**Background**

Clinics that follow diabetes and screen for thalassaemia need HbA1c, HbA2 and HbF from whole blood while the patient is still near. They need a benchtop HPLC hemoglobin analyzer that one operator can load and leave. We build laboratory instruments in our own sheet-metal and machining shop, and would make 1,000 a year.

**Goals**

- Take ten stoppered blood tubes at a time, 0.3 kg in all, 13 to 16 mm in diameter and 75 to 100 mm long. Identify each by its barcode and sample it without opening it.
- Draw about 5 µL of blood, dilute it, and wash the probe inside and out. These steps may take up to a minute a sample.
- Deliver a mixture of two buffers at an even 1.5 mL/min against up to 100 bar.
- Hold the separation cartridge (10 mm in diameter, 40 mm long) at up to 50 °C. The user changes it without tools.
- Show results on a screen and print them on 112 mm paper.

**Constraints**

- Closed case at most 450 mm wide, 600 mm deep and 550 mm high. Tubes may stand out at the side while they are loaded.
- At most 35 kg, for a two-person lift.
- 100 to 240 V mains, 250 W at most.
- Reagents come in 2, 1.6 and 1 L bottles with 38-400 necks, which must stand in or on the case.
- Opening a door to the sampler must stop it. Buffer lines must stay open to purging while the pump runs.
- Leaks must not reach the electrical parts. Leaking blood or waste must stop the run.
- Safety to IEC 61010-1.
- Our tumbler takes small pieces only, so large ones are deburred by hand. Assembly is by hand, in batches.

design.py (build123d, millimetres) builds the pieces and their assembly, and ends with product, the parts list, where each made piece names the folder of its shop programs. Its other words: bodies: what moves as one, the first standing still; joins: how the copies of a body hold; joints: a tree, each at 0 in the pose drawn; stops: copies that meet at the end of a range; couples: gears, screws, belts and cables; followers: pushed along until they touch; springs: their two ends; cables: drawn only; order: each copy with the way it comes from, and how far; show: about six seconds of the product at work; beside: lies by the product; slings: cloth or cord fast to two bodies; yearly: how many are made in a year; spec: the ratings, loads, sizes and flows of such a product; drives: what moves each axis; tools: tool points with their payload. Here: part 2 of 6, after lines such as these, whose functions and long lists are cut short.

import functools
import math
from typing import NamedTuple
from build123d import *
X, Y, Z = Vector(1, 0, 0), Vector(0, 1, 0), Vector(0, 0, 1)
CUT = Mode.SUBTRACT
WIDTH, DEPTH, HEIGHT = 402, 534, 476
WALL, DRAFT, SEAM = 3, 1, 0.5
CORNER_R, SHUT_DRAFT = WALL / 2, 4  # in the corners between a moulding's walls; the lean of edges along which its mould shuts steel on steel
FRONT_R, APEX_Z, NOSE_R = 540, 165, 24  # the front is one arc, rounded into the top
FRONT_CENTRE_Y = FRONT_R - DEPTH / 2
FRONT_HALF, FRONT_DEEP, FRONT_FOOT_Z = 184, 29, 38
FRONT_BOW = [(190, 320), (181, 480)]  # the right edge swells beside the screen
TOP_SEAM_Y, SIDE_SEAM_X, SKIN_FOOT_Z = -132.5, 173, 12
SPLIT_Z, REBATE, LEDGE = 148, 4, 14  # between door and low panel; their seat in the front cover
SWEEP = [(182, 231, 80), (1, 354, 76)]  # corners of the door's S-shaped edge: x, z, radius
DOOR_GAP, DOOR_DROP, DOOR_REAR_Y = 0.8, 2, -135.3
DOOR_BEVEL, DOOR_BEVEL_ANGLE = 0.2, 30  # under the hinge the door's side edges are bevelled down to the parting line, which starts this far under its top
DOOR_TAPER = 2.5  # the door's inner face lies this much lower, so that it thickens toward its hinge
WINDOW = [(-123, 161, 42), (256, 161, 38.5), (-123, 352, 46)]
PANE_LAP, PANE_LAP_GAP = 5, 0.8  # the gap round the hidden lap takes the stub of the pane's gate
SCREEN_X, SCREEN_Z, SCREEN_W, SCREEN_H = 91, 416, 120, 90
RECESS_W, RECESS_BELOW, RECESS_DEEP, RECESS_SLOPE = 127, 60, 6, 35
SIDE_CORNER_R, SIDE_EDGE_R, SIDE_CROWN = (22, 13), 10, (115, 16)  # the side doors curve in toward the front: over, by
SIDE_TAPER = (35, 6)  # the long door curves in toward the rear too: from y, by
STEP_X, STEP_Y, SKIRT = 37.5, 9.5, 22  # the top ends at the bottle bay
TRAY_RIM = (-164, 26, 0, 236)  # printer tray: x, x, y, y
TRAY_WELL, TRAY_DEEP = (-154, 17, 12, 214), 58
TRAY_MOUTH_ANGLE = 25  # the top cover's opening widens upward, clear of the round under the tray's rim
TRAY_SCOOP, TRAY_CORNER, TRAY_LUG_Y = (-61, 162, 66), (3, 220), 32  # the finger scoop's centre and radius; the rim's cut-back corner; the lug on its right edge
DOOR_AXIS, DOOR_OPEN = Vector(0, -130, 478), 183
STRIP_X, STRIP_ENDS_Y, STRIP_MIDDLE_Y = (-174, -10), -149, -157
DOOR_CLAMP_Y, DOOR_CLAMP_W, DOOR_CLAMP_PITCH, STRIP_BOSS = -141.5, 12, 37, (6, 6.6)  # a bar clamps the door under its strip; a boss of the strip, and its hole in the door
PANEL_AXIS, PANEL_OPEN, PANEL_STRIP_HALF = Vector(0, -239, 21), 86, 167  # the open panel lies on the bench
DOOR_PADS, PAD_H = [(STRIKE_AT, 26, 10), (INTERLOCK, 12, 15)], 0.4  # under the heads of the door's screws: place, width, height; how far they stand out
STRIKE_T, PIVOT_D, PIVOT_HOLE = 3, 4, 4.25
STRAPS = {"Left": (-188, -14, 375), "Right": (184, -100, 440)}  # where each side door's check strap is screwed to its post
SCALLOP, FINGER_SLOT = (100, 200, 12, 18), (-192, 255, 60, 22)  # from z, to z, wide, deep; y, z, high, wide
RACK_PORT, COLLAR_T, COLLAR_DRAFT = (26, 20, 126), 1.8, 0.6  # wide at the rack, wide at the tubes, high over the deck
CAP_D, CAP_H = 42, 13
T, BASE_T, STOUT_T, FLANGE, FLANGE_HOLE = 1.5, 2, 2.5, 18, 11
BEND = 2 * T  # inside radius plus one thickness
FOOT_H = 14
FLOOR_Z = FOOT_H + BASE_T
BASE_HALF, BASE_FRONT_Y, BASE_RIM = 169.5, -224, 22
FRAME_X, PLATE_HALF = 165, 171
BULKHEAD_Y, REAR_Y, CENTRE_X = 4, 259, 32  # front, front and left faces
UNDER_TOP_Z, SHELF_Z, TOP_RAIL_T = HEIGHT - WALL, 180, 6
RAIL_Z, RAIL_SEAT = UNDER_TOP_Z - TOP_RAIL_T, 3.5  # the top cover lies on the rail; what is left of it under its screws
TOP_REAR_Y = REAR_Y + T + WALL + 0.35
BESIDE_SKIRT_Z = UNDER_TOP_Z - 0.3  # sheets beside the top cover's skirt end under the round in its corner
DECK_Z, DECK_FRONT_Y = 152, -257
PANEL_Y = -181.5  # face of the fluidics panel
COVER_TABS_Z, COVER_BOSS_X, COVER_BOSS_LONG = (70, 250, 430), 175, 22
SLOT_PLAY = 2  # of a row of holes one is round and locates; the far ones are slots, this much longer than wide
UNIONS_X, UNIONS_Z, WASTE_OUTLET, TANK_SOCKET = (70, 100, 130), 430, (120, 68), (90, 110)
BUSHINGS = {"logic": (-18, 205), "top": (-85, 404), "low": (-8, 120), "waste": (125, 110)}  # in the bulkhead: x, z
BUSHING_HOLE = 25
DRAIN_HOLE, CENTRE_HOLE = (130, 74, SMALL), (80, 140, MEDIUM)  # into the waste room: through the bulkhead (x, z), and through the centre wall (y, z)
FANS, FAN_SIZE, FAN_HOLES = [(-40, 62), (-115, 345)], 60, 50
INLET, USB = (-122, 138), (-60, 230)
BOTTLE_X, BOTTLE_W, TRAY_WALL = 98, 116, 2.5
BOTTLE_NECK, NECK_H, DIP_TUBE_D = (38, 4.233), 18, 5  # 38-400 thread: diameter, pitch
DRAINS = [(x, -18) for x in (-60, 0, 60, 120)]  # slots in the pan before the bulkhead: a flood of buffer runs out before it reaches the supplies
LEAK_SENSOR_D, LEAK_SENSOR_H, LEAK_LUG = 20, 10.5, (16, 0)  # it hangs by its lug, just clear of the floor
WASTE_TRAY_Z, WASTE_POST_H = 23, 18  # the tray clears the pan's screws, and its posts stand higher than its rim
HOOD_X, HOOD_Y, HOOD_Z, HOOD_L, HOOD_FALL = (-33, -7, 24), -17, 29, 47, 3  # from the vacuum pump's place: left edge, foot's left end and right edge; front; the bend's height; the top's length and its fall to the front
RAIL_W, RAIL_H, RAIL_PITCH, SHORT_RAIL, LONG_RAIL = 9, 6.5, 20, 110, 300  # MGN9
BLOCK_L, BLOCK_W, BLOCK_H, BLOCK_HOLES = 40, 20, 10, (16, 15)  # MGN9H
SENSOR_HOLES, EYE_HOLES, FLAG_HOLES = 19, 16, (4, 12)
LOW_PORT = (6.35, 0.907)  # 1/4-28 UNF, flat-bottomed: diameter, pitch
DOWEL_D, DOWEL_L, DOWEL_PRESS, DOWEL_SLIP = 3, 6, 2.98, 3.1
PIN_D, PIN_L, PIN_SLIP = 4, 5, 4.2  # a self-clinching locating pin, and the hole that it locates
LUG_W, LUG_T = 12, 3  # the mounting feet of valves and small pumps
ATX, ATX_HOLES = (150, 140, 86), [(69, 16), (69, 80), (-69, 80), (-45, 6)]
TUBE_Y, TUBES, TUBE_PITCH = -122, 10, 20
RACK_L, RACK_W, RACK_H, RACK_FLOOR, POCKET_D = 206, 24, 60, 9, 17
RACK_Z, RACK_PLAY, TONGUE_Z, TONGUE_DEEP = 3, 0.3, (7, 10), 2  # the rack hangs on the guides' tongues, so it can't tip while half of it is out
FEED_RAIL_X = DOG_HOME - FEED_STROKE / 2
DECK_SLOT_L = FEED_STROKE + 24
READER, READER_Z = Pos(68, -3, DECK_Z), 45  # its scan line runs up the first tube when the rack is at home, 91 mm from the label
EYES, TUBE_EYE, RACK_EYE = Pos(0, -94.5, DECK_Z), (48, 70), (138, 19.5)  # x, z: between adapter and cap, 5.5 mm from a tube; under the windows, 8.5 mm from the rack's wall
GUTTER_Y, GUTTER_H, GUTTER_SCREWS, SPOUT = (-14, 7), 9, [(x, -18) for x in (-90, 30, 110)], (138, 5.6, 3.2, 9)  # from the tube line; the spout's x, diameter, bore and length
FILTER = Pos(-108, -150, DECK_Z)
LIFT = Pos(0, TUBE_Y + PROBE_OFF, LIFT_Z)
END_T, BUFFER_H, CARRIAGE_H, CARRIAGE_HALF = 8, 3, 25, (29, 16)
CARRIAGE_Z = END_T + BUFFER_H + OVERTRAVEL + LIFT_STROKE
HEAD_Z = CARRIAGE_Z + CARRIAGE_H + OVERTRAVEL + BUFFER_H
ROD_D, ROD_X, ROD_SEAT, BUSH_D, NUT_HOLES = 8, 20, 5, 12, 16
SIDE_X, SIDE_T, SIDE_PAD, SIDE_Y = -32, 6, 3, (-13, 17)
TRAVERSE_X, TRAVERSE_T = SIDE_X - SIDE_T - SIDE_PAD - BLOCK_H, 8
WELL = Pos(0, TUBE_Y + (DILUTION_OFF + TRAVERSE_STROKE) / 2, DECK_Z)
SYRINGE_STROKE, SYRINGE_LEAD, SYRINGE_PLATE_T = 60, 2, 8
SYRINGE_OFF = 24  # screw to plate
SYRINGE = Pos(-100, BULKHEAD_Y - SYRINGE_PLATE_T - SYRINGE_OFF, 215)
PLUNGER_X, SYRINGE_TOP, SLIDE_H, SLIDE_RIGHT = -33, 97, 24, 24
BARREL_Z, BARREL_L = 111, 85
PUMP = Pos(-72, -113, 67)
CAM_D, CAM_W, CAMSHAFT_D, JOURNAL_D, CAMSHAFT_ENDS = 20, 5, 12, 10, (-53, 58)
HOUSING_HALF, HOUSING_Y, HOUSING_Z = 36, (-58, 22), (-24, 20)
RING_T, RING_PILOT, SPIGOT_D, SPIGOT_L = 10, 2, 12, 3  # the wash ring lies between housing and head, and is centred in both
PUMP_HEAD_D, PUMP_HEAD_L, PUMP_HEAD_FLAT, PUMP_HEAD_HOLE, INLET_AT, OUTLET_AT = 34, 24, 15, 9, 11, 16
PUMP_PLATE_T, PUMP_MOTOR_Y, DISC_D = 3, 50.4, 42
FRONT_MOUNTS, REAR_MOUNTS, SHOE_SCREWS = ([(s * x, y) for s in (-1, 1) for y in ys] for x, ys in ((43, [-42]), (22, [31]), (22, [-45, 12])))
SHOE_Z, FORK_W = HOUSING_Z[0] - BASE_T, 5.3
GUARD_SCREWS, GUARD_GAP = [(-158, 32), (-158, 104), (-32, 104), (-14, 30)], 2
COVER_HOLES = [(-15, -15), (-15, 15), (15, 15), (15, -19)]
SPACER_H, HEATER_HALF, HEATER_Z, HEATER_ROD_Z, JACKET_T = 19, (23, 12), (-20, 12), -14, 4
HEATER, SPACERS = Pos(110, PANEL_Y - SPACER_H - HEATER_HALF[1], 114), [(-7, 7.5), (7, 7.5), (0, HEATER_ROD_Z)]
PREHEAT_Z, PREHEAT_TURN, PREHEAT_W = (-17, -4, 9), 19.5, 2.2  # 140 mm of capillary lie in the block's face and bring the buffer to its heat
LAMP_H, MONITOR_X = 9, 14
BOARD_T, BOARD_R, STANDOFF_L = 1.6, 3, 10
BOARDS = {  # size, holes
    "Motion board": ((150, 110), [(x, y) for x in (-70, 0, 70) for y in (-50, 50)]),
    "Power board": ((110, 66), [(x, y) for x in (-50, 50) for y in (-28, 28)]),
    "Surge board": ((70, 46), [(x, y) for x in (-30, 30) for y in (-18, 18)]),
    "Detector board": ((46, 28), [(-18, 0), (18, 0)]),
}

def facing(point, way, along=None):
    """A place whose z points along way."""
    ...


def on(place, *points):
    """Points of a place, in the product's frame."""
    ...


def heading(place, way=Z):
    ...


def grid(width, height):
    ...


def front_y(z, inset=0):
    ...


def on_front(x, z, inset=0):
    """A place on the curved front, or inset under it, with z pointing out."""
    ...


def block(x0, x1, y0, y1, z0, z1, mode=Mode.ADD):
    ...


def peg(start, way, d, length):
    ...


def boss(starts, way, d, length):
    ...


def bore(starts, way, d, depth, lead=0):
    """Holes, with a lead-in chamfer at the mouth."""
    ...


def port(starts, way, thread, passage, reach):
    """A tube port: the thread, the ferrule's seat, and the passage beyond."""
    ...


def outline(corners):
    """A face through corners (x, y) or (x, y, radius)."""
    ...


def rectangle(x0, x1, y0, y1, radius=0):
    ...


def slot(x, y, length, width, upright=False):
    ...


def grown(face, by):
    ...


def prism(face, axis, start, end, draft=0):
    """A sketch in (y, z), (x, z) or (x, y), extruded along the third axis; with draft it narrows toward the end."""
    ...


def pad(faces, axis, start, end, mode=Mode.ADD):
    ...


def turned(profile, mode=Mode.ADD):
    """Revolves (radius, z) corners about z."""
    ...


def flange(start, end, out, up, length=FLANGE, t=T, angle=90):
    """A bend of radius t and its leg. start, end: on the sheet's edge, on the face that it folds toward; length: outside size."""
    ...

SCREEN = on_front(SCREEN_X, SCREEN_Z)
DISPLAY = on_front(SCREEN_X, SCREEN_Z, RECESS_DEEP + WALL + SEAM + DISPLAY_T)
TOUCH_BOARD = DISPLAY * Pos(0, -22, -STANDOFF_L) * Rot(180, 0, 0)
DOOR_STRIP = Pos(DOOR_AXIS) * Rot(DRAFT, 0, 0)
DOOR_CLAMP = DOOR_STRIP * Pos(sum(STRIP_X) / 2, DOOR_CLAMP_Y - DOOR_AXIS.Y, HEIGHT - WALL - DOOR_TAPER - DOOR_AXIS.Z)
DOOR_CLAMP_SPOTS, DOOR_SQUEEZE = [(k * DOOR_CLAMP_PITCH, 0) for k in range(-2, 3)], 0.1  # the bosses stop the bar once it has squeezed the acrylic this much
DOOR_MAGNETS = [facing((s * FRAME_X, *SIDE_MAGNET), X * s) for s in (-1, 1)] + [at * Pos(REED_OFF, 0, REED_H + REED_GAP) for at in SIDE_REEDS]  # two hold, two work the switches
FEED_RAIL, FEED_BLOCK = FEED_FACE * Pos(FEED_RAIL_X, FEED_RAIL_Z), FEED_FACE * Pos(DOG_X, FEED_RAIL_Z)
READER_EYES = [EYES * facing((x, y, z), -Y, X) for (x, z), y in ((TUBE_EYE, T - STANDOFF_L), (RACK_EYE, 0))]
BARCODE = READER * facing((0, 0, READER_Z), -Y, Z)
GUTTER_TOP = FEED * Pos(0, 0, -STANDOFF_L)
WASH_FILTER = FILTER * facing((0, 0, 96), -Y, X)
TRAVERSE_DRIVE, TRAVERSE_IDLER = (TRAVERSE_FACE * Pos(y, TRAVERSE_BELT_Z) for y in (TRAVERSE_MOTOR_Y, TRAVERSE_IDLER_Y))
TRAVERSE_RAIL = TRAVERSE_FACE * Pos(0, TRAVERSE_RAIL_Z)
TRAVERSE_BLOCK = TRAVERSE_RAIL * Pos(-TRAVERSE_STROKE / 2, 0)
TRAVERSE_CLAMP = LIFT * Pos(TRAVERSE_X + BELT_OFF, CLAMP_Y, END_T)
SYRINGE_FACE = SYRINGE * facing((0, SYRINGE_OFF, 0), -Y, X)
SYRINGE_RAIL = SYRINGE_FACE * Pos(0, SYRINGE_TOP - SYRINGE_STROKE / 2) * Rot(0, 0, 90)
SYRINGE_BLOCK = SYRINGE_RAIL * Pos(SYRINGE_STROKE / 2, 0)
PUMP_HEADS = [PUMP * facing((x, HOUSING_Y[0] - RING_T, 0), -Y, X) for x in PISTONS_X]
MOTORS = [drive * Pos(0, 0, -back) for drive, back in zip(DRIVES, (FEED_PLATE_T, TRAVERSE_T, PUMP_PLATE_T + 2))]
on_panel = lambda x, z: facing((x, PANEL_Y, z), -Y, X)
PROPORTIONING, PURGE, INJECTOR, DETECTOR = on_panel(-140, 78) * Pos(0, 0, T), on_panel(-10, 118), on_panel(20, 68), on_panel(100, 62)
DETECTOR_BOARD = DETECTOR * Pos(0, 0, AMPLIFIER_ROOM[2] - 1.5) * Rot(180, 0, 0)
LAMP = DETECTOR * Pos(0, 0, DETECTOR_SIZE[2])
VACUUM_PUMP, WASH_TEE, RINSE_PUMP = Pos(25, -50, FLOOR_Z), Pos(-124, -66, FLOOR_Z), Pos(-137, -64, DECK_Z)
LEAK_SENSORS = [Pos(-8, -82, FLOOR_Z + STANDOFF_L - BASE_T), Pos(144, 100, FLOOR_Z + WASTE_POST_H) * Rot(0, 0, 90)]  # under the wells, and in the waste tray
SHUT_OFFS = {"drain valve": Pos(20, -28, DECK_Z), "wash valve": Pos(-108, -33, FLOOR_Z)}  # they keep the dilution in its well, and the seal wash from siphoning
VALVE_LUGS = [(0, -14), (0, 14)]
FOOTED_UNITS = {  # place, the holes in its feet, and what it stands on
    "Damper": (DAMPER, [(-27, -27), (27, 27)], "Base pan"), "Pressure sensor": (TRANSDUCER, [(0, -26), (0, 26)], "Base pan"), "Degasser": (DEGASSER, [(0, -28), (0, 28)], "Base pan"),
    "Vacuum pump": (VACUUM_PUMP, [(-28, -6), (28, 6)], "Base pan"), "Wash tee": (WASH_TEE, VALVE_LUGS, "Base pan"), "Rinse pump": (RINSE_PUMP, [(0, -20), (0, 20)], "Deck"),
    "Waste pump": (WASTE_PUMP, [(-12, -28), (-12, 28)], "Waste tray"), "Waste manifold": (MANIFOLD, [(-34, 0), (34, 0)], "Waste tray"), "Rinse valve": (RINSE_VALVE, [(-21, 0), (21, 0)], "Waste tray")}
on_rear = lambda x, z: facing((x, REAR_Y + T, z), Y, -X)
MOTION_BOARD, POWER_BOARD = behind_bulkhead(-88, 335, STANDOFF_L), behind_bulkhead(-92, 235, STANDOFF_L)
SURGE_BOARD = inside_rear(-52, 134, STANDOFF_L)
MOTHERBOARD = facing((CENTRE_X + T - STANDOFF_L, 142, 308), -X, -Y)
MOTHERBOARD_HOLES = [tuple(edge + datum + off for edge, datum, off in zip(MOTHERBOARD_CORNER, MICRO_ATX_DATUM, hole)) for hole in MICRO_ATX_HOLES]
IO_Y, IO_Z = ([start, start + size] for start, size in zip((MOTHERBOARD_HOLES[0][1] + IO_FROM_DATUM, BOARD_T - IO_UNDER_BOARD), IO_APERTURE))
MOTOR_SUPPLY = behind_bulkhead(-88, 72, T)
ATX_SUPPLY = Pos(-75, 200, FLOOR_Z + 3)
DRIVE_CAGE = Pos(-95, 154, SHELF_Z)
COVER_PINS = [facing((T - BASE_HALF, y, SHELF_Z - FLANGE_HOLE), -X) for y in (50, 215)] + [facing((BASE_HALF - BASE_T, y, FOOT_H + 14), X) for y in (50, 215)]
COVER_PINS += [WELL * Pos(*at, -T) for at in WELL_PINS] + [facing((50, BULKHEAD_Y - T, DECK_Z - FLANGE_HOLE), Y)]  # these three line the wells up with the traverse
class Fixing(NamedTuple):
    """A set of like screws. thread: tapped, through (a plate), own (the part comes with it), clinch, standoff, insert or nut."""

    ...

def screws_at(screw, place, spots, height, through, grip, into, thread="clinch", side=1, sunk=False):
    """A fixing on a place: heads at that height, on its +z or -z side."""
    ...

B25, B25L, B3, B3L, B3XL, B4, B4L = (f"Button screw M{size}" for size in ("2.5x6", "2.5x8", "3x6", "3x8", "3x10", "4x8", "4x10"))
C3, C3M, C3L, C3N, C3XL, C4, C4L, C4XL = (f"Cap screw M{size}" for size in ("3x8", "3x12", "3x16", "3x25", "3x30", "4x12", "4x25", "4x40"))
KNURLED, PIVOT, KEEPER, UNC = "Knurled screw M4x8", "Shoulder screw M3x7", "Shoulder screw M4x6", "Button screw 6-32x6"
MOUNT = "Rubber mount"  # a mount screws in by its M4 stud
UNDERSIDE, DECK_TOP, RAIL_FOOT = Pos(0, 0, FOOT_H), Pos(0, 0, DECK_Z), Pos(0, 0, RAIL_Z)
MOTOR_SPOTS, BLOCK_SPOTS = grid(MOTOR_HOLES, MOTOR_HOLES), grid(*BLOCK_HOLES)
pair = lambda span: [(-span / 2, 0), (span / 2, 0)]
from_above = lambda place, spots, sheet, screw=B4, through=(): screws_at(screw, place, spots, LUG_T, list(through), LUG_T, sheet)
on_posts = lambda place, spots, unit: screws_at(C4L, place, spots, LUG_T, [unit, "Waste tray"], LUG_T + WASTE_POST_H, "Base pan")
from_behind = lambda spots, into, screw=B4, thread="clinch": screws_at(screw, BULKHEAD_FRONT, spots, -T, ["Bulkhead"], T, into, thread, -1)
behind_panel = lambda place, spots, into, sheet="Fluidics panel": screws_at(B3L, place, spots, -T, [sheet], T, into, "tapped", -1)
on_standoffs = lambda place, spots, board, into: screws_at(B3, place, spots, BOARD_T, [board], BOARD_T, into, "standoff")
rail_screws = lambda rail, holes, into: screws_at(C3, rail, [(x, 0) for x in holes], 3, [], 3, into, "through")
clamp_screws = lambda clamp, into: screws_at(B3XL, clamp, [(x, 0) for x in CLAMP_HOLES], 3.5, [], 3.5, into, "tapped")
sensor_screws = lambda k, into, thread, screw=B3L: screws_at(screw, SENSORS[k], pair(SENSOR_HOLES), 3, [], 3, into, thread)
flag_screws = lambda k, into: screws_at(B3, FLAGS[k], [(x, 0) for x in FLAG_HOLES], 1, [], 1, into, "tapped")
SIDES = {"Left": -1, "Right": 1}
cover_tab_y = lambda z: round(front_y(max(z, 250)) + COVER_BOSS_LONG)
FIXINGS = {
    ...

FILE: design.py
    **{f"{name} eye": screws_at(B3XL, eye, pair(EYE_HOLES), 7, [], 7, "Eye bracket", thread) for name, eye, thread in zip(("tube", "rack"), READER_EYES, ("standoff", "clinch"))},
    "eye bracket": screws_at(B4, EYES, [(x, FLANGE_HOLE) for x in (52, 112)], T, ["Eye bracket"], T, "Deck"),
    "gutter": screws_at(B3, GUTTER_TOP, GUTTER_SCREWS, -TRAY_WALL, ["Gutter"], TRAY_WALL, "Deck", "standoff", -1),
    "reader": screws_at(B3, BARCODE, pair(30), -T, ["Reader bracket"], T, "Barcode reader", "tapped", -1),
    "reader bracket": screws_at(B4, READER, [(-9, -29), (9, -29)], T, [], T, "Deck"),
    "filter": screws_at(B3L, WASH_FILTER, [(0, 0)], -STOUT_T, ["Filter bracket"], STOUT_T, "Wash filter", "tapped", -1),
    "filter bracket": screws_at(B4, FILTER, [(x, PANEL_Y + FLANGE_HOLE - FILTER.position.Y) for x in (-13, 13)], STOUT_T, ["Filter bracket", "Deck"], STOUT_T + T, "Fluidics panel"),
    "well": screws_at(C4, WELL, [(-7, -6), (7, -6)], -T, ["Deck"], T, "Well block", "tapped", -1),
    # traverse and lift
    "traverse plate": from_behind([(TRAVERSE_X - TRAVERSE_T / 2, z) for z in (274, 395, 432)], "Traverse plate", C4, "tapped"),
    "traverse rail": rail_screws(TRAVERSE_RAIL, (50, 10, -10, -50), "Traverse plate"),
    "traverse motor": screws_at(C3M, TRAVERSE_DRIVE, MOTOR_SPOTS, 0, ["Traverse plate"], TRAVERSE_T, "Stepper", "own"),
    "traverse sensor": sensor_screws(0, "Traverse plate", "through"),
    "traverse flag": flag_screws(0, "Lift head"),
    "traverse clamp": clamp_screws(TRAVERSE_CLAMP, "Lift foot"),
    "lift side": screws_at(C3, TRAVERSE_BLOCK, BLOCK_SPOTS, BLOCK_H + 5.5, ["Lift side"], 5.5, "Rail block", "own", sunk=True),
    **{end: Fixing(C3M, on(LIFT, *[(SIDE_X - 3, y, z + END_T / 2) for y in (-8, 13)]), -X, ["Lift side"], 3, end, "tapped", True) for end, z in (("Lift foot", 0), ("Lift head", HEAD_Z))},
    "lift motor": screws_at(C3, LIFT, MOTOR_SPOTS, 4, ["Lift foot"], 4, "Lift motor", "own", sunk=True),
    "lift nut": screws_at(C3N, LIFT, [(0, y) for y, _ in pair(NUT_HOLES)], CARRIAGE_Z + 21.5, ["Probe carriage"], 21.5, "Lift nut", "own", sunk=True),
    "lift sensor": sensor_screws(1, "Lift head", "through"),
    "lift flag": flag_screws(1, "Probe carriage"),
    # syringe
    "syringe plate": screws_at(C4, SYRINGE_FACE, [(x, z) for x in (-20, 26) for z in (24, 160)], 0, ["Syringe plate"], SYRINGE_PLATE_T, "Bulkhead"),
    "syringe foot": screws_at(C3M, SYRINGE_FACE, [(x, END_T / 2) for x in (-8, 8)], -4, ["Syringe plate"], 4, "Syringe foot", "tapped", -1, True),
    "syringe motor": screws_at(C3, SYRINGE, MOTOR_SPOTS, 4, ["Syringe foot"], 4, "Syringe motor", "own", sunk=True),
    "syringe rail": rail_screws(SYRINGE_RAIL, (-50, -10, 10, 50), "Syringe plate"),
    "syringe slide": screws_at(C3XL, SYRINGE_BLOCK, BLOCK_SPOTS, BLOCK_H + 27.5, ["Syringe slide"], 27.5, "Rail block", "own"),
    "syringe nut": screws_at(C3XL, SYRINGE, [(0, y) for y, _ in pair(NUT_HOLES)], SYRINGE_TOP + SLIDE_H / 2, ["Syringe slide"], SLIDE_H, "Syringe nut", "own"),
    "plunger": screws_at(C3L, SYRINGE, [(PLUNGER_X, 0)], SYRINGE_TOP - SLIDE_H / 2, ["Syringe slide"], 10, "Plunger", "own", -1),
    "syringe valve": screws_at(C3, SYRINGE_FACE, [(PLUNGER_X + x, BARREL_Z + BARREL_L + 12) for x in (-7, 7)], -4, ["Syringe plate"], 4, "Syringe valve", "tapped", -1, True),
    "syringe sensor": sensor_screws(2, "Syringe plate", "tapped", B3),
    "syringe flag": flag_screws(2, "Syringe slide"),
    # pump
    "pump mounts": screws_at(MOUNT, PUMP, FRONT_MOUNTS + REAR_MOUNTS, FLOOR_Z - PUMP.position.Z, [], 0, "Base pan"),
    "pump keepers": screws_at(KEEPER, PUMP, REAR_MOUNTS, SHOE_Z, [], 0, MOUNT, "own"),
    "pump": screws_at(B4, PUMP, FRONT_MOUNTS, HOUSING_Z[0], ["Pump shoe"], BASE_T, MOUNT, "own"),
    "pump shoe": screws_at(B4, PUMP, SHOE_SCREWS, SHOE_Z, ["Pump shoe"], BASE_T, "Pump housing", "tapped", -1),
    "pump guard": screws_at(B3, on_panel(0, 0), GUARD_SCREWS, T, ["Pump guard"], T, "Fluidics panel"),
    "pump plate": Fixing(B4, on(PUMP, *[(HOUSING_HALF + PUMP_PLATE_T, y, z) for y, z in COVER_HOLES]), X, ["Pump plate"], PUMP_PLATE_T, "Pump housing", "tapped"),
    "index cap": Fixing(B4, on(PUMP, *[(-HOUSING_HALF - T, y, z) for y, z in COVER_HOLES]), -X, ["Index cap"], T, "Pump housing", "tapped"),
    "pump motor": screws_at(B3, MOTORS[2], MOTOR_SPOTS, PUMP_PLATE_T, [], PUMP_PLATE_T, "Stepper", "own"),
    "index disc": Fixing(B4, on(PUMP, (CAMSHAFT_ENDS[0] - 2, 0, 0)), -X, [], 2, "Camshaft", "own"),
    "index sensor": sensor_screws(3, "Index cap", "clinch"),
    **{f"pump head {k}": screws_at(C4XL, head, [(s * PUMP_HEAD_HOLE, -s * PUMP_HEAD_HOLE) for s in (-1, 1)], PUMP_HEAD_L, [], PUMP_HEAD_L + RING_T, "Pump housing", "tapped") for k, head in enumerate(PUMP_HEADS)},
    # valves, heater, detector
    "proportioning valve": behind_panel(PROPORTIONING, pair(18), "Proportioning valve", "Pump guard"),
    "purge valve": behind_panel(PURGE, pair(14), "Purge valve"),
    "injector": screws_at(B3L, INJECTOR, grid(38, 38), 0, ["Fluidics panel"], T, "Injection valve", "tapped"),
    "heater": Fixing(C3N, on(HEATER, *[(x, HEATER_HALF[1] + SPACER_H + T, z) for x, z in SPACERS]), Y, ["Fluidics panel"], T + SPACER_H, "Heater block", "tapped"),
    "jacket": Fixing(B3L, on(HEATER, *[(x, -HEATER_HALF[1] - JACKET_T, sum(PREHEAT_Z[:2]) / 2) for x in (-7, 7)]), -Y, ["Heater jacket"], JACKET_T, "Heater block", "tapped"),
    "detector": behind_panel(DETECTOR, [(0, -19), (0, 19)], "Detector body"),
    "detector board": screws_at(B3, DETECTOR_BOARD, BOARDS["Detector board"][1], BOARD_T, ["Detector board"], BOARD_T, "Detector body", "tapped"),
    "lamp holder": screws_at(C3L, LAMP, [(0, -11.5), (0, 11.5)], LAMP_H, ["Lamp holder"], LAMP_H, "Detector body", "tapped"),
    **{name: on_posts(place, lugs, name) if host == "Waste tray" else from_above(place, lugs, host, through=[name]) for name, (place, lugs, host) in FOOTED_UNITS.items()},
    "floor leak": screws_at(B3L, LEAK_SENSORS[0], [LEAK_LUG], LUG_T, [], LUG_T, "Base pan", "standoff"),
    "drip hood": screws_at(B4, VACUUM_PUMP, [(x, HOOD_Y + T - FLANGE_HOLE) for x in (0, 16)], T, ["Drip hood"], T, "Base pan"),
    "tray leak": screws_at(C3N, LEAK_SENSORS[1], [LEAK_LUG], LUG_T, ["Waste tray"], LUG_T + WASTE_POST_H, "Base pan"),
    **{name: from_above(SHUT_OFFS[name], VALVE_LUGS, sheet, B3L) for name, sheet in (("drain valve", "Deck"), ("wash valve", "Base pan"))},
    # electronics
    "motor supply": screws_at(B3, MOTOR_SUPPLY, pair(78), -T, ["Bulkhead"], T, "Motor supply", "tapped", -1),
    "atx": Fixing(UNC, on(ATX_SUPPLY, *[(x, T, z) for x, z in ATX_HOLES]), Y, ["Supply bracket"], T, "ATX supply", "tapped"),
    "supply bracket": screws_at(B4, ATX_SUPPLY, [(x, FLANGE_HOLE) for x in (-15, 55)], FLOOR_Z + T - ATX_SUPPLY.position.Z, ["Supply bracket"], T, "Base pan"),
    "motion board": on_standoffs(MOTION_BOARD, BOARDS["Motion board"][1], "Motion board", "Bulkhead"),
    "power board": on_standoffs(POWER_BOARD, BOARDS["Power board"][1], "Power board", "Bulkhead"),
    "surge board": on_standoffs(SURGE_BOARD, BOARDS["Surge board"][1], "Surge board", "Rear panel"),
    "motherboard": on_standoffs(MOTHERBOARD, MOTHERBOARD_HOLES, "Motherboard", "Centre wall"),
    "touch board": on_standoffs(TOUCH_BOARD, pair(50), "Touch board", "Display bracket"),
    "display": screws_at(B3, DISPLAY, grid(96, 84), -T, ["Display bracket"], T, "Display", "tapped", -1),
    "display bracket": screws_at(B4, RAIL_FOOT, [(SCREEN_X + x, -112) for x in (-35, 35)], RAIL_SEAT, ["Top rail"], RAIL_SEAT, "Display bracket", sunk=True),
    "disk": screws_at(B3, DRIVE_CAGE, grid(76.6, 61.7), -T, ["Electronics frame", "Drive cage"], 2 * T, "Hard disk", "tapped", -1),
    **{f"optical {side}": Fixing(B3, on(DRIVE_CAGE, *[(x, s * (64 + T), 30) for x in (-40, 40)]), Y * s, ["Drive cage"], T, "Optical drive", "tapped") for side, s in SIDES.items()},
    **{f"fan {k}": screws_at(B4L, on_rear(*at), grid(FAN_HOLES, FAN_HOLES), 0, ["Rear panel"], T, "Fan", "own") for k, at in enumerate(FANS)},
    "inlet": screws_at(B3L, on_rear(*INLET), [(0, -20), (0, 20)], 3, ["Mains inlet"], 3, "Rear panel"),
    "usb": screws_at(B3L, on_rear(*USB), pair(28), 0, ["Rear panel"], T, "USB socket", "tapped"),
}
PITCH = {2.5: 0.45, 3: 0.5, 3.5: 0.794, 4: 0.7}
CLEARANCE = {2.5: 2.9, 3: 3.4, 3.5: 4, 4: 4.5}
CLINCH = {3: (4.2, 6.3, 1.5), 4: (5.4, 7.9, 2)}  # shank, body, height
TAP_PAST, DRILL_PAST = 1, 1.5  # thread beyond the screw's tip, and core hole beyond the thread


class Dowels(NamedTuple):
    """Pins that are pressed into one piece and locate another."""

    places: list  # on the face that they stand out of
    pressed: str
    proud: float
    located: str = ""


rail_edge = lambda rail, span, plate: Dowels([rail * Pos(x, -(RAIL_W + DOWEL_D) / 2) for x, _ in pair(span)], plate, 1.5)  # the rail is screwed down against them
DOWELS = {
    "feed rail": rail_edge(FEED_RAIL, 220, "Feed plate"),
    "traverse rail": rail_edge(TRAVERSE_RAIL, 60, "Traverse plate"),
    "syringe rail": rail_edge(SYRINGE_RAIL, 60, "Syringe plate"),
    "traverse plate": Dowels([facing((TRAVERSE_X - TRAVERSE_T / 2, BULKHEAD_Y, z), Y) for z in (300, 414)], "Traverse plate", 2, "Bulkhead"),
    "syringe foot": Dowels([SYRINGE * facing((x, SYRINGE_OFF, END_T / 2), Y) for x in (-16, 16)], "Syringe foot", 2, "Syringe plate"),
}


def fastened(name, depth=0):
    """A fixing's places: z points the way of the heads, depth lies under them."""
    return [facing(spot - FIXINGS[name].way * depth, FIXINGS[name].way) for spot in FIXINGS[name].spots]


def screw_holes(piece, place=Location()):
    """Cuts the clearance holes, counterbores, threads, nut seats and dowel holes that the fixings ask of this piece."""
    tools = []
    for f in FIXINGS.values():
        for spot in f.spots:
            down = lambda d, start, end: tools.append(peg(spot - f.way * start, -f.way, d, end - start))
            if piece in f.through:
                down(CLEARANCE[f.d], -0.2, f.grip + 0.2)
                if f.sunk:
                    down(2 * f.d, -8, 0)
            if piece == f.into and f.thread == "tapped":
                down(f.d, f.grip, f.length + TAP_PAST)
                down(f.d - PITCH[f.d], f.grip, f.length + TAP_PAST + DRILL_PAST)
            elif piece == f.into and f.thread == "through":
                down(f.d, f.grip, f.length + 4)
            elif piece == f.into and f.thread == "clinch":
                down(CLINCH[f.d][0], f.grip, f.grip + BASE_T)
            elif piece == f.into and f.thread == "standoff":
                down(CLINCH[f.d][0], f.grip + STANDOFF_L - BASE_T, f.grip + STANDOFF_L)
    for pins in DOWELS.values():
        if piece == pins.pressed:
            tools += [peg(at.position, -heading(at), DOWEL_PRESS, DOWEL_L - pins.proud + 0.5) for at in pins.places]
        elif piece == pins.located:
            tools += [peg(at.position, heading(at), DOWEL_SLIP, pins.proud + 1) for at in pins.places]
    if tools:
        add([tool.moved(place.inverse()) for tool in tools], mode=CUT)


# ================================================================ covers
@functools.cache
def behind_front(inset=0):
    """All that lies behind the curved front and under the top, inset from both."""
    fall = math.tan(math.radians(DRAFT))
    top = lambda y: (y, HEIGHT - inset + (y - TOP_SEAM_Y) * fall)
    with BuildSketch() as side:
        with Locations((FRONT_CENTRE_Y, APEX_Z)):
            Circle(FRONT_R - inset)
        Polygon((-300, -60), (-60, -60), top(-60), top(-300), align=None, mode=Mode.INTERSECT)
        fillet(side.vertices().filter_by(lambda v: v.X < -100).sort_by(Axis.Y)[-1], NOSE_R - inset)
    return prism(side.face(), "x", -260, 260)


def behind_door(inset):
    return behind_front(inset).moved(Pos(0, 0, -DOOR_TAPER))


@functools.cache
def behind_rim(gap=0):
    """All that lies behind the front cover's rim."""
    return peg((-260, FRONT_CENTRE_Y, APEX_Z), X, 2 * (FRONT_R - FRONT_DEEP - gap), 520)


def blended(body, *parents):
    """A body made of two others, rounded along the seams that run up the front."""
    seams = [e for e in new_edges(*parents, combined=body) if min((e @ 0).Y, (e @ 1).Y) < TOP_SEAM_Y and abs((e % 0.5).X) < 0.99]
    return body.solid().fillet(CORNER_R, seams)


def within(body, other):
    return blended(body & other, body, other)


def without(body, other):
    return blended(body - other, body, other)


def front_plan(inset=0):
    """The front cover seen from the front, drafted from its rim."""
    spread = (TOP_SEAM_Y + 10 + DEPTH / 2) * math.tan(math.radians(DRAFT))
    with BuildSketch() as plan:
        with BuildLine():
            Polyline((FRONT_BOW[1][0], FRONT_BOW[1][1] + 20), (-FRONT_HALF, FRONT_BOW[1][1] + 20), (-FRONT_HALF, 0), (FRONT_HALF, 0), (FRONT_HALF, SPLIT_Z + 12))
            ThreePointArc((FRONT_HALF, SPLIT_Z + 12), FRONT_BOW[0], (FRONT_BOW[1][0], FRONT_BOW[1][1] + 20))
        make_face()
    return prism(grown(plan.face(), spread - inset), "y", TOP_SEAM_Y + 10, -DEPTH / 2 - 5, DRAFT)


def door_seat(grow=0):
    """Where the door and the low panel lie in the front cover."""
    corners = [(-220, -20), (220, -20), (220, SPLIT_Z), (SWEEP[0][0], SPLIT_Z), *SWEEP, (SWEEP[1][0], 520), (-220, 520)]
    return prism(grown(outline(corners), grow), "y", -DEPTH / 2 - 5, TOP_SEAM_Y + 10, DRAFT)


def screen_recess(grow=0):
    """The screen's recess has sloping walls and runs out through the top."""
    slope, high = math.radians(RECESS_SLOPE), 12
    spread = (RECESS_DEEP + high) * math.tan(slope) + grow / math.cos(slope)
    mouth = rectangle(-RECESS_W / 2 - spread, RECESS_W / 2 + spread, -RECESS_BELOW - spread, 140, 8 + spread)
    return prism(mouth, "z", high, -RECESS_DEEP - grow, RECESS_SLOPE).moved(SCREEN)


def scallop(grow=0):
    """Lets a fingertip in behind the left edges of the door and the low panel."""
    low, high, wide, _ = SCALLOP
    plan = rectangle(-240, wide - FRONT_HALF, low, high, 25)
    return prism(grown(plan, grow), "y", -DEPTH / 2 - 5, TOP_SEAM_Y + 10, DRAFT)


@functools.cache
def front_body(inset=0):
    """The front cover as one solid, or what lies this deep under its skin."""
    seat, hollow = without(door_seat(inset), behind_door(inset + REBATE)), without(scallop(inset), behind_front(inset + SCALLOP[3]))
    return (front_plan(inset) & behind_front(inset)) - seat - screen_recess(inset) - hollow


def front_rooms():
    """The room inside the front cover, in three steps: behind its face, behind the doors' seat, and behind the scallop."""
    plan, face, seat, recess = front_plan(WALL), behind_front(WALL), behind_door(WALL + REBATE), screen_recess(WALL)
    return [(within(plan, face) & without(face, door_seat(WALL))) - recess, without(within(plan, seat), scallop(WALL)) - recess, within(plan, behind_front(WALL + SCALLOP[3]))]


def front_openings():
    """The screen's window and the two compartments' mouths."""
    inside = FRONT_HALF - LEDGE - 2
    low, high = (p.Z for p in on(SCREEN, (0, -SCREEN_H / 2, -RECESS_DEEP), (0, SCREEN_H / 2, -RECESS_DEEP)))
    upper = [(-inside, SPLIT_Z + 6, 6), (inside, SPLIT_Z + 6, 6), (inside, SWEEP[0][1] - 10, 66), (SWEEP[1][0] - LEDGE - 2, SWEEP[1][1] - 10, 90),
             (SWEEP[1][0] - LEDGE - 2, 452, 10), (-inside, 452, 10)]
    faces = [grown(rectangle(SCREEN_X - SCREEN_W / 2, SCREEN_X + SCREEN_W / 2, low, high, 3), 1), outline(upper), rectangle(-inside, inside, 0, SPLIT_Z - 6, 6)]
    return [prism(face, "y", TOP_SEAM_Y - 9, -DEPTH / 2 - 5, DRAFT) for face in faces]


def front_trim():
    """Cut back from the rim: room for the door's hinge and the low panel's pivots."""
    return [prism(rectangle(-FRONT_HALF + 2, -2.5, 462, 490), "y", DOOR_AXIS.Y - 8, TOP_SEAM_Y + 10, -SHUT_DRAFT),
            prism(rectangle(STRIP_X[0] + SEAM, STRIP_X[1] - SEAM, 462, 490), "y", DOOR_CLAMP_Y - DOOR_CLAMP_W / 2 - 2.5, TOP_SEAM_Y + 10, -SHUT_DRAFT),
            prism(rectangle(-220, 220, -30, FRONT_FOOT_Z), "y", front_y(FRONT_FOOT_Z), TOP_SEAM_Y + 10, -SHUT_DRAFT)]


def cover_bosses():
    return [Vector(s * COVER_BOSS_X, cover_tab_y(z), z) for s in SIDES.values() for z in COVER_TABS_Z]


def make_front_cover():
    with BuildPart() as cover:
        add(front_body())
        for room in (*front_rooms(), behind_rim()):
            add(room, mode=CUT)
        add(front_openings() + front_trim(), mode=CUT)
        for at in cover_bosses():
            post = Solid.make_cone(4.6, 5.1, 28, Plane(at, z_dir=-Y))
            web = prism(rectangle(at.X, math.copysign(200, at.X), at.Z - 1.3, at.Z + 1.3), "y", at.Y - 28, at.Y - 1, DRAFT)
            add((post + web) & front_body(WALL / 2))
        add([(peg(at, -Y, 5, 6) + Solid.make_cone(2.4, 2, 28, Plane(at, z_dir=-Y))) & front_body(WALL) for at in cover_bosses()], mode=CUT)
    return cover.part


def window(grow=0):
    return prism(grown(outline(WINDOW), grow + 0.5), "y", -DEPTH / 2 + 40, -DEPTH / 2 - 5, DRAFT)


def door_parting():
    """Under the hinge the door's parting plane falls toward the front."""
    return Plane((0, DOOR_REAR_Y, HEIGHT - DOOR_BEVEL), x_dir=X, z_dir=Z.rotate(Axis.X, SHUT_DRAFT))

def door_bevel(x, side):
    """Takes the corner off a side edge, where it stands above the parting plane."""
    drift, fall, lean = (math.tan(math.radians(a)) for a in (DRAFT, SHUT_DRAFT, DOOR_BEVEL_ANGLE))
    forward = Vector(side * drift, -1, -fall)
    start = door_parting().origin + X * (x - side * (DOOR_REAR_Y + DEPTH / 2 + 5) * drift) - forward
    corners = [start + Vector(side * across, 0, up) for across, up in ((lean, -1), (WALL, -1), (WALL, WALL), (-WALL * lean, WALL))]
    return Solid.extrude(Face(Wire.make_polygon(corners)), forward * 2 * NOSE_R)


def make_front_door():
    edge = [(x - DOOR_GAP, z - DOOR_GAP - DOOR_DROP, r) for x, z, r in SWEEP]
    corners = [(-FRONT_HALF - 0.5, SPLIT_Z + 1, 3), (edge[0][0], SPLIT_Z + 1, 6), *edge, (edge[1][0], 500), (-FRONT_HALF - 0.5, 500)]
    with BuildPart() as door:
        add(prism(outline(corners), "y", -DEPTH / 2 - 5, DOOR_REAR_Y, DRAFT))
        add(behind_front(), mode=Mode.INTERSECT)
        add([door_bevel(corners[-1][0], -1), door_bevel(corners[-2][0], 1)], mode=CUT)
        add([prism(rectangle(x - w / 2, x + w / 2, z - h / 2, z + h / 2, 1.5), "y", front_y(z) + 8, front_y(z) - 4, DRAFT) & behind_front(-PAD_H) for (x, z), w, h in DOOR_PADS])
        add([behind_door(WALL), window(), window(PANE_LAP) & behind_front(WALL / 2)], mode=CUT)
        bore(on(DOOR_CLAMP, *[(*at, -1) for at in DOOR_CLAMP_SPOTS]), heading(DOOR_CLAMP), STRIP_BOSS[1], 3 * WALL)
        screw_holes("Front door")
    return door.part


def make_window_pane():
    with BuildPart() as pane:
        add(window(-0.15) & behind_front())
        add(window(PANE_LAP - PANE_LAP_GAP) & behind_front(WALL / 2))
        add(behind_front(WALL), mode=CUT)
    return pane.part


def make_low_panel():
    corners = [(-FRONT_HALF, 14, 8), (FRONT_HALF, 14, 8), (FRONT_HALF, SPLIT_Z - 2, 3), (-FRONT_HALF, SPLIT_Z - 2, 3)]
    with BuildPart() as panel:
        add(prism(outline(corners), "y", -DEPTH / 2 - 5, -DEPTH / 2 + 40, DRAFT))
        add(behind_front(), mode=Mode.INTERSECT)
        add(behind_front(WALL), mode=CUT)
        screw_holes("Low panel")
    return panel.part


PANEL_STRIP, PANEL_GAP, PANEL_STRIP_FOOT = on_front(0, 21), WALL + 0.8, -12
PANEL_PIVOT, KNUCKLE_L, KNUCKLE_WALL = (PANEL_STRIP.inverse() * Pos(PANEL_AXIS)).position, 12, 2.2


def make_door_strip():
    """The door's hinge strip: a bar with three raised tabs, and a bowed plate that lies on the top cover when the door is open."""
    (x0, x1), middle = STRIP_X, sum(STRIP_X) / 2
    ends, bow, under = STRIP_ENDS_Y - DOOR_AXIS.Y, STRIP_MIDDLE_Y - DOOR_AXIS.Y, HEIGHT - DOOR_AXIS.Z
    with BuildPart() as strip:
        with BuildSketch(Plane.XY.offset(under)):
            with BuildLine():
                Polyline((x0, ends), (x0, 3.3), (x1, 3.3), (x1, ends))
                ThreePointArc((x0, ends), (middle, bow), (x1, ends))
            make_face()
        extrude(amount=WALL)
        block(x0, x1, -3.3, 3.3, -3.3, 0)
        for a, b in ((x0, x0 + 12), (middle - 25, middle + 25), (x1 - 12, x1)):
            block(a, b, -3.3, 3.3, 0, 3.3)
        boss([(middle + x, DOOR_CLAMP_Y - DOOR_AXIS.Y, under) for x, _ in DOOR_CLAMP_SPOTS], -Z, STRIP_BOSS[0], WALL + DOOR_TAPER - DOOR_SQUEEZE)
        screw_holes("Door strip", DOOR_STRIP)
    return strip.part


def make_door_clamp():
    half = (STRIP_X[1] - STRIP_X[0]) / 2 - 2
    with BuildPart() as bar:
        pad(rectangle(-half, half, -DOOR_CLAMP_W / 2, DOOR_CLAMP_W / 2, 2), "z", -BASE_T, 0)
        screw_holes("Door clamp", DOOR_CLAMP)
    return bar.part


def knuckle_hollows():
    back, front = PANEL_PIVOT.Z - 3.4 + KNUCKLE_WALL, -PANEL_GAP - KNUCKLE_WALL
    return [prism(rectangle(s * (PANEL_STRIP_HALF - KNUCKLE_WALL), s * (PANEL_STRIP_HALF - KNUCKLE_L + KNUCKLE_WALL), back, front), "y", PANEL_STRIP_FOOT, PANEL_PIVOT.Y - 3.5, DRAFT)
            for s in SIDES.values()]


def make_panel_strip():
    """The low panel's hinge strip wraps its lower edge and ends in two knuckles."""
    half, pivot = PANEL_STRIP_HALF, PANEL_PIVOT
    with BuildSketch() as bow:
        with BuildLine():
            Polyline((-half - 1, -2), (-half - 1, PANEL_STRIP_FOOT), (half + 1, PANEL_STRIP_FOOT), (half + 1, -2))
            ThreePointArc((-half - 1, -2), (0, 7), (half + 1, -2))
        make_face()
    upward = lambda x0, x1, z0, z1, to: prism(rectangle(x0, x1, z0, z1), "y", PANEL_STRIP_FOOT, to, 0.6)
    with BuildPart() as strip:
        add(upward(-half, half, -0.1, 2.6, 8))
        pad(bow.face(), "z", -1, 3, Mode.INTERSECT)
        add(upward(-half, half, -PANEL_GAP - 0.2, 1, -8))
        for s in SIDES.values():
            add(upward(s * half, s * (half - KNUCKLE_L), pivot.Z - 3.4, -PANEL_GAP, pivot.Y + 3.5))
        add(knuckle_hollows(), mode=CUT)
        screw_holes("Panel strip", PANEL_STRIP)
    return strip.part


@functools.cache
def side_body(side, inset=0):
    """A side door as one solid, from its rim outward."""
    rear, rim = (REAR_Y if side < 0 else BULKHEAD_Y) + T, FRONT_R - FRONT_DEEP - SEAM
    with BuildSketch() as face:
        with Locations((FRONT_CENTRE_Y, APEX_Z)):
            Circle(rim - inset)
        add(rectangle(-300, rear - inset, SKIN_FOOT_Z + inset, HEIGHT - inset), mode=Mode.INTERSECT)
        fillet(face.vertices().sort_by(Axis.X)[:2], SIDE_CORNER_R[0] - inset)
        fillet(face.vertices().group_by(Axis.X)[-1], SIDE_CORNER_R[1] - inset)
    (over, by), out = SIDE_CROWN, WIDTH / 2 - inset
    lean = 2 * math.atan(by / over)
    knee = rim - over + (over / math.sin(lean)) * math.tan(0.55 * lean)
    crown = outline([(side * 150, 0), (side * out, 0), (side * out, knee, over / math.sin(lean) - inset), (side * (out - 90 * math.tan(1.1 * lean)), knee + 90), (side * 150, knee + 90)])
    body = prism(face.face(), "x", side * SIDE_SEAM_X, side * (out + 2), DRAFT)
    body = (body & Solid.revolve(crown, 360, Axis.X).moved(Pos(0, FRONT_CENTRE_Y, APEX_Z) * Rot(20, 0, 0))).solid()
    start, by = SIDE_TAPER
    radius = (rear - start) ** 2 / (2 * by) - inset
    if rear > start:
        body = (body - (prism(rectangle(side * 150, side * WIDTH, start, 300), "z", 0, 500) - peg((side * (out - radius), start, 0), Z, 2 * radius, 500))).solid()
    skin = [f for f in body.faces() if f.normal_at().X * side > 0.5]
    return body.fillet(SIDE_EDGE_R - inset, [e for f in skin for e in f.edges() if sum(e in g.edges() for g in skin) == 1])


def rack_port():
    """Its sill lies at the rack's running height. No hand passes it: ISO 13857 asks 200 mm behind the wide part and 120 behind the narrow."""
    (wide, narrow, high), sill = RACK_PORT, DECK_Z + RACK_Z - RACK_PLAY
    shoulder = DECK_Z + RACK_Z + RACK_H + 0.5
    half = [(wide / 2, sill, 1), (wide / 2, shoulder), (narrow / 2, shoulder + (wide - narrow) / 2), (narrow / 2, DECK_Z + high, 6)]
    return outline([(TUBE_Y + y, *rest) for y, *rest in half] + [(TUBE_Y - y, *rest) for y, *rest in half[::-1]])


def side_openings(side):
    """The rack's way in on the right; on the left, room for the door's hinge and a slot to pull it by."""
    outside = side * (WIDTH / 2 + 1)
    if side > 0:
        return [prism(grown(rack_port(), 0.3), "x", SIDE_SEAM_X, outside, COLLAR_DRAFT)]
    return [prism(rectangle(-150, DOOR_AXIS.Y + 7, 464, 490), "x", -SIDE_SEAM_X + 1, -FRONT_HALF - 2, SHUT_DRAFT), prism(slot(*FINGER_SLOT, True), "x", -SIDE_SEAM_X, outside, DRAFT)]


def side_door(name, side):
    with BuildPart() as door:
        add(side_body(side))
        add(side_body(side, WALL), mode=CUT)
        if side > 0:  # a collar leads the rack on to its guides
            add(prism(grown(rack_port(), COLLAR_T), "x", WIDTH / 2 + 1, SIDE_SEAM_X, COLLAR_DRAFT) & side_body(side, WALL / 2))
        add(side_openings(side), mode=CUT)
        for seat in (at.position for at in DOOR_MAGNETS if at.position.X * side > 0):  # posts for the magnets
            post = Solid.make_cone(6.5, 7.2, 40, Plane(seat, z_dir=X * side)) - Solid.make_cone(4.3, 3.6, 40, Plane(seat, z_dir=X * side))
            add(post & side_body(side, WALL / 2).fuse(peg((side * FRAME_X, seat.Y, seat.Z), X * side, 20, 10)))
            bore([seat], X * side, 10.05, 3)
        seat = Plane(STRAPS[name.split()[0]], z_dir=X * side)  # the check strap's post
        add(Solid.make_cone(5, 5.5, 28, seat) & side_body(side, WALL / 2))
        add((peg(seat.origin, X * side, 5, 6) + Solid.make_cone(2.4, 2, 28, seat)) & side_body(side, WALL), mode=CUT)
        screw_holes(name)
    return door.part


def make_left_door():
    return side_door("Left door", -1)


def make_right_door():
    return side_door("Right door", 1)


def top_body(inset=0):
    half, rear = SIDE_SEAM_X - SEAM, TOP_REAR_Y
    plan = outline([(-half, -200), (half, -200), (half, STEP_Y, 5), (STEP_X, STEP_Y, 1), (STEP_X, rear, 5), (-half, rear, 5)])
    return prism(grown(plan, -inset), "z", HEIGHT - SKIRT, HEIGHT - inset, DRAFT)


def top_cutouts():
    """The front edge, stepped round the door's hinge; the skirts' ends; the printer tray's opening."""
    edge, hinge = TOP_SEAM_Y + SEAM, DOOR_AXIS.Y + 6.2
    front = outline([(-200, -220), (200, -220), (200, edge), (-1.5, edge), (-1.5, hinge), (-200, hinge)])
    mouth = [rectangle(*TRAY_WELL, 8), Face(Wire.make_circle(TRAY_SCOOP[2], Plane(TRAY_SCOOP[:2])))]
    return [prism(front, "z", HEIGHT - SKIRT - 1, HEIGHT + 1), prism(rectangle(-200, 200, -220, -96), "z", HEIGHT - SKIRT - 1, UNDER_TOP_Z, SHUT_DRAFT),
            *(prism(grown(face, SEAM), "z", UNDER_TOP_Z, HEIGHT + 1, -TRAY_MOUTH_ANGLE) for face in mouth)]


TOP_LIP = (44, 136, TOP_SEAM_Y - 6, TOP_SEAM_Y + 4)


def make_top_cover():
    room = top_body(WALL)
    with BuildPart() as cover:
        add(top_body())
        add([room.fillet(CORNER_R, room.faces().sort_by(Axis.Z)[-1].edges()), *top_cutouts()], mode=CUT)
        block(*TOP_LIP, UNDER_TOP_Z - 0.6 - WALL, UNDER_TOP_Z - 0.6)  # slides under the front cover
        block(*TOP_LIP[:2], TOP_SEAM_Y + SEAM, TOP_LIP[3], UNDER_TOP_Z - 1, UNDER_TOP_Z + 1)
        screw_holes("Top cover")
    return cover.part


def printer_well(inset=0):
    body = prism(grown(rectangle(*TRAY_WELL, 8), -inset), "z", HEIGHT + inset, HEIGHT + WALL - TRAY_DEEP + inset, 2)
    x, y, r = TRAY_SCOOP
    r, deep = r - inset * math.sqrt(2), 20
    return body.fillet(5 - inset, body.faces().sort_by(Axis.Z)[0].edges()) + Solid.make_cone(r - deep, r + inset, deep + inset, Plane((x, y, HEIGHT - deep)))


PRINTER_LEAD = (-40, 199, 20)  # x, y and size of the hole for its cables


def make_printer_tray():
    (x0, x1, front, rear), (step_x, step_y) = TRAY_RIM, TRAY_CORNER
    rim = outline([(x0, front, 5), (x1, front, 5), (x1, step_y, 3), (step_x, step_y, 2), (step_x, rear, 3), (x0, rear, 5)])
    with BuildPart() as tray:
        add([prism(face, "z", HEIGHT, HEIGHT + WALL, 15) for face in (rim, rectangle(x1 - 5, x1 + 2.5, TRAY_LUG_Y - 3, TRAY_LUG_Y + 3, 1.5))])
        add(printer_well())
        fillet(tray.faces().filter_by(Plane.XY).sort_by(Axis.Z)[1].inner_wires()[0].edges(), CORNER_R)  # under the rim
        add(printer_well(WALL), mode=CUT)
        for a, b in ((x0 + 2, x0 + 24), (x0 + 32, x1 - 45)):  # the raised back edge
            add(prism(rectangle(a, b, rear - 5, rear - 2, 1), "z", HEIGHT + WALL - 1, HEIGHT + WALL + 3, 3))
        bore([(*PRINTER_LEAD[:2], HEIGHT - TRAY_DEEP)], Z, PRINTER_LEAD[2], 3 * WALL)
    return tray.part


def tray_body(plan, floor, height, inset=0):
    body = prism(grown(plan, -inset), "z", floor + height, floor + inset, 2)
    return body.fillet(TRAY_WALL + 1.5 - inset, body.faces().sort_by(Axis.Z)[0].edges())


BUFFER_TRAY = (rectangle(CENTRE_X + 2.5, PLATE_HALF - 1, BULKHEAD_Y + 3, REAR_Y - 1, 8), SHELF_Z, 22)
DRIP_TRAY = (rectangle(-161, 161, BASE_FRONT_Y + 3, PANEL_Y - 1.5, 8), FLOOR_Z, 9)
WASTE_TRAY = (rectangle(CENTRE_X + 6, FRAME_X - 2, BULKHEAD_Y + 6, REAR_Y - 3, 8), WASTE_TRAY_Z, 10)
GUTTER = (rectangle(FEED_RAIL_X - DECK_SLOT_L / 2 - 6, FEED_RAIL_X + DECK_SLOT_L / 2 + 6, *GUTTER_Y, 6), -GUTTER_H, GUTTER_H)


def make_buffer_tray():
    posts = [Vector(p.X, p.Y, SHELF_Z) for p in FIXINGS["buffer tray"].spots]
    with BuildPart() as tray:
        add(tray_body(*BUFFER_TRAY))
        add(tray_body(*BUFFER_TRAY, TRAY_WALL), mode=CUT)
        add([Solid.make_cone(3.9, 3.7, 7, Plane(p + Z)) for p in posts])  # the screws stand above a spill
        bore(posts, Z, CLEARANCE[4], 8)
    return tray.part


def make_drip_tray():
    with BuildPart() as tray:
        add(tray_body(*DRIP_TRAY))
        add(tray_body(*DRIP_TRAY, TRAY_WALL), mode=CUT)
    return tray.part


def make_waste_tray():
    """Lies under all that carries waste behind the bulkhead; the units stand on its posts, whose holes open above a spill."""
    feet = [(Vector(p.X, p.Y, WASTE_TRAY_Z), CLEARANCE[f.d] / 2) for f in FIXINGS.values() if "Waste tray" in f.through for p in f.spots]
    with BuildPart() as tray:
        add(tray_body(*WASTE_TRAY))
        add(tray_body(*WASTE_TRAY, TRAY_WALL), mode=CUT)
        for way, length in ((-Z, WASTE_TRAY_Z - FLOOR_Z), (Z, FLOOR_Z + WASTE_POST_H - WASTE_TRAY_Z)):
            add([Solid.make_cone(r + TRAY_WALL, r + TRAY_WALL - 0.2, length, Plane(p, z_dir=way)) for p, r in feet])
            add([Solid.make_cone(r, r + 0.15, length, Plane(p, z_dir=way)) for p, r in feet], mode=CUT)
    return tray.part


def make_gutter():
    """Hangs under the deck's slot, and leads what is spilt among the tubes past the drives to the waste tray."""
    x, d, hole, length = SPOUT
    mouth = Vector(x, sum(GUTTER_Y) / 2, -GUTTER_H - length)
    with BuildPart() as gutter:
        add(tray_body(*GUTTER))
        add([prism(rectangle(x - 7, x + 7, y - 5, GUTTER_Y[0] + 2, 1.5), "z", 0, -TRAY_WALL, 2) for x, y in GUTTER_SCREWS])
        add(Solid.make_cone(d / 2 - 0.2, d / 2, length, Plane(mouth)))
        add([tray_body(*GUTTER, TRAY_WALL), Solid.make_cone(hole / 2 + 0.15, hole / 2, length + TRAY_WALL, Plane(mouth))], mode=CUT)
        screw_holes("Gutter", GUTTER_TOP)
    return gutter.part


CAP_OUTSIDE = [(CAP_D / 2, 0), (CAP_D / 2, CAP_H - 1), (CAP_D / 2 - 1, CAP_H), (13, CAP_H), (13, CAP_H + 7), (12, CAP_H + 8)]
CAP_NECK, CAP_RELIEF = CAP_H - 4, (3.5, 19.1)  # depth of the neck's seat; width and radius of the thread's relief
NECK_ROOT, CAP_GROOVE = 35.4, 1.3  # the crests clear the root of a 38-400 neck; the groove's width at its floor
CAP_CHAMFER = (CAP_RELIEF[1] - NECK_ROOT / 2) * math.tan(math.radians(30))  # it lies along the thread's flank
COUPLING_OUT, COUPLING_SOCKET = 10, 10  # how far the coupling stands out of its cap; the depth of its socket
CAP_VENT = (16, 1.5)  # radius, size: lets air in as the bottle empties


def neck_thread(play=0):
    """One turn of the neck's ridge, or of the cap's groove."""
    outside, inside, pitch = BOTTLE_NECK[0] / 2 - play, NECK_ROOT / 2 - 0.5, BOTTLE_NECK[1]
    crest = (CAP_GROOVE - play) / 2
    foot = crest + (outside - inside) * math.tan(math.radians(30))
    section = outline([(inside, -foot), (outside, -crest), (outside, crest), (inside, foot)]).moved(Plane.XZ.location)
    return Solid.sweep(section, Wire([Edge.make_helix(pitch, pitch, outside)]), is_frenet=True)


def make_bottle_cap():
    with BuildPart() as cap:
        turned([(0, 0), *CAP_OUTSIDE, (0, CAP_H + 8)])
        bore([(0, 0, 0)], Z, NECK_ROOT, CAP_NECK)
        for k in (-1, 0, 1):
            add(neck_thread().moved(Pos(0, 0, k * BOTTLE_NECK[1])) & peg((0, 0, -CAP_H), Z, CAP_D, CAP_H + CAP_NECK - 1), mode=CUT)
        bore([(0, 0, CAP_NECK)], -Z, 2 * CAP_RELIEF[1], CAP_RELIEF[0])
        for z, way in ((0, Z), (CAP_NECK - CAP_RELIEF[0], -Z)):  # the thread runs out in a chamfer at both ends
            add(Solid.make_cone(CAP_RELIEF[1], NECK_ROOT / 2, CAP_CHAMFER, Plane(Z * z, z_dir=way)), mode=CUT)
        port([(0, 0, CAP_H + 8)], -Z, LOW_PORT, 4, CAP_H)
        bore([(CAP_VENT[0], 0, CAP_H)], -Z, CAP_VENT[1], CAP_H)
    return cap.part


# ================================================================ chassis
def wall_holes(holes, face_y):
    """Round holes (x, z, diameter) through an upright sheet."""
    add([peg((x, face_y - 1, z), Y, d, T + 2) for x, z, d in holes], mode=CUT)


def make_base_pan():
    edge, top = BASE_HALF - 2 * BASE_T, FOOT_H + BASE_RIM
    ear = outline([(BASE_FRONT_Y + 1, top), (BASE_FRONT_Y + 1, FLOOR_Z + 3), (BASE_FRONT_Y - 3, FLOOR_Z + 3), (PANEL_AXIS.Y + 9, PANEL_AXIS.Z - 3.5), (PANEL_AXIS.Y + 2, PANEL_AXIS.Z - 4.5),
                   (PANEL_AXIS.Y - 4, PANEL_AXIS.Z - 4.5, 3), (PANEL_AXIS.Y - 4, PANEL_AXIS.Z + 5, 3), (BASE_FRONT_Y, top)])
    with BuildPart() as pan:
        block(-edge, edge, BASE_FRONT_Y, REAR_Y + T, FOOT_H, FLOOR_Z)
        for s in SIDES.values():
            flange((s * edge, BASE_FRONT_Y, FLOOR_Z), (s * edge, REAR_Y - 1, FLOOR_Z), X * s, Z, BASE_RIM, BASE_T)
            pad(ear, "x", s * BASE_HALF, s * (BASE_HALF - BASE_T))
            bore([PANEL_AXIS + X * s * BASE_HALF], X * -s, PIVOT_HOLE, BASE_T)
        bore([pin.position for pin in COVER_PINS[2:4]], X, PIN_D, BASE_T)
        pad([slot(x, y, 50, 4) for x, y in DRAINS], "z", FOOT_H, FLOOR_Z, CUT)
        screw_holes("Base pan")
    return pan.part


def make_bulkhead():
    foot, rim, skirt, inner = FLOOR_Z + BEND, FOOT_H + BASE_RIM + 2, HEIGHT - SKIRT - 2, PLATE_HALF - 3.5
    half = [(FRAME_X, foot), (FRAME_X, rim), (PLATE_HALF, rim), (PLATE_HALF, skirt), (inner, skirt)]
    top = [(inner, BESIDE_SKIRT_Z), (CENTRE_X, BESIDE_SKIRT_Z), (CENTRE_X - WALL, UNDER_TOP_Z), (-inner, UNDER_TOP_Z)]
    with BuildPart() as wall:
        pad(outline(half + top + [(-x, z) for x, z in half[::-1]]), "y", BULKHEAD_Y, BULKHEAD_Y + T)
        flange((-140, BULKHEAD_Y, foot), (140, BULKHEAD_Y, foot), -Z, -Y)
        wall_holes([(*at, BUSHING_HOLE) for at in BUSHINGS.values()] + [(x, UNIONS_Z, 8.4) for x in UNIONS_X] + [DRAIN_HOLE], BULKHEAD_Y)
        bore([COVER_PINS[6].position], Y, PIN_SLIP, PIN_L)
        screw_holes("Bulkhead")
        upper = DOWELS["traverse plate"].places[-1].position
        pad(slot(upper.X, upper.Z, DOWEL_SLIP + SLOT_PLAY, DOWEL_SLIP, True), "y", BULKHEAD_Y, BULKHEAD_Y + T, CUT)
    return wall.part


PORTS_X, PORTS_Z = [MOTHERBOARD.position.X - z for z in IO_Z[::-1]], [MOTHERBOARD.position.Z + y for y in IO_Y]  # the computer's sockets in the rear panel


def make_centre_wall():
    front, rear, foot = BULKHEAD_Y + T + BEND, REAR_Y - BEND, FLOOR_Z + BEND
    with BuildPart() as wall:
        block(CENTRE_X, CENTRE_X + T, front, rear, foot, BESIDE_SKIRT_Z)
        flange((CENTRE_X, front + 4, foot), (CENTRE_X, rear - 18, foot), -Z, -X)
        flange((CENTRE_X, front, foot + 4), (CENTRE_X, front, UNDER_TOP_Z - 4), -Y, -X)
        for low, high in ((foot + 4, SHELF_Z), (round(PORTS_Z[1]) + 8, UNDER_TOP_Z - 4)):
            flange((CENTRE_X, rear, low), (CENTRE_X, rear, high), Y, -X)
        bore([(CENTRE_X, *CENTRE_HOLE[:2])], X, CENTRE_HOLE[2], T)
        screw_holes("Centre wall")
    return wall.part
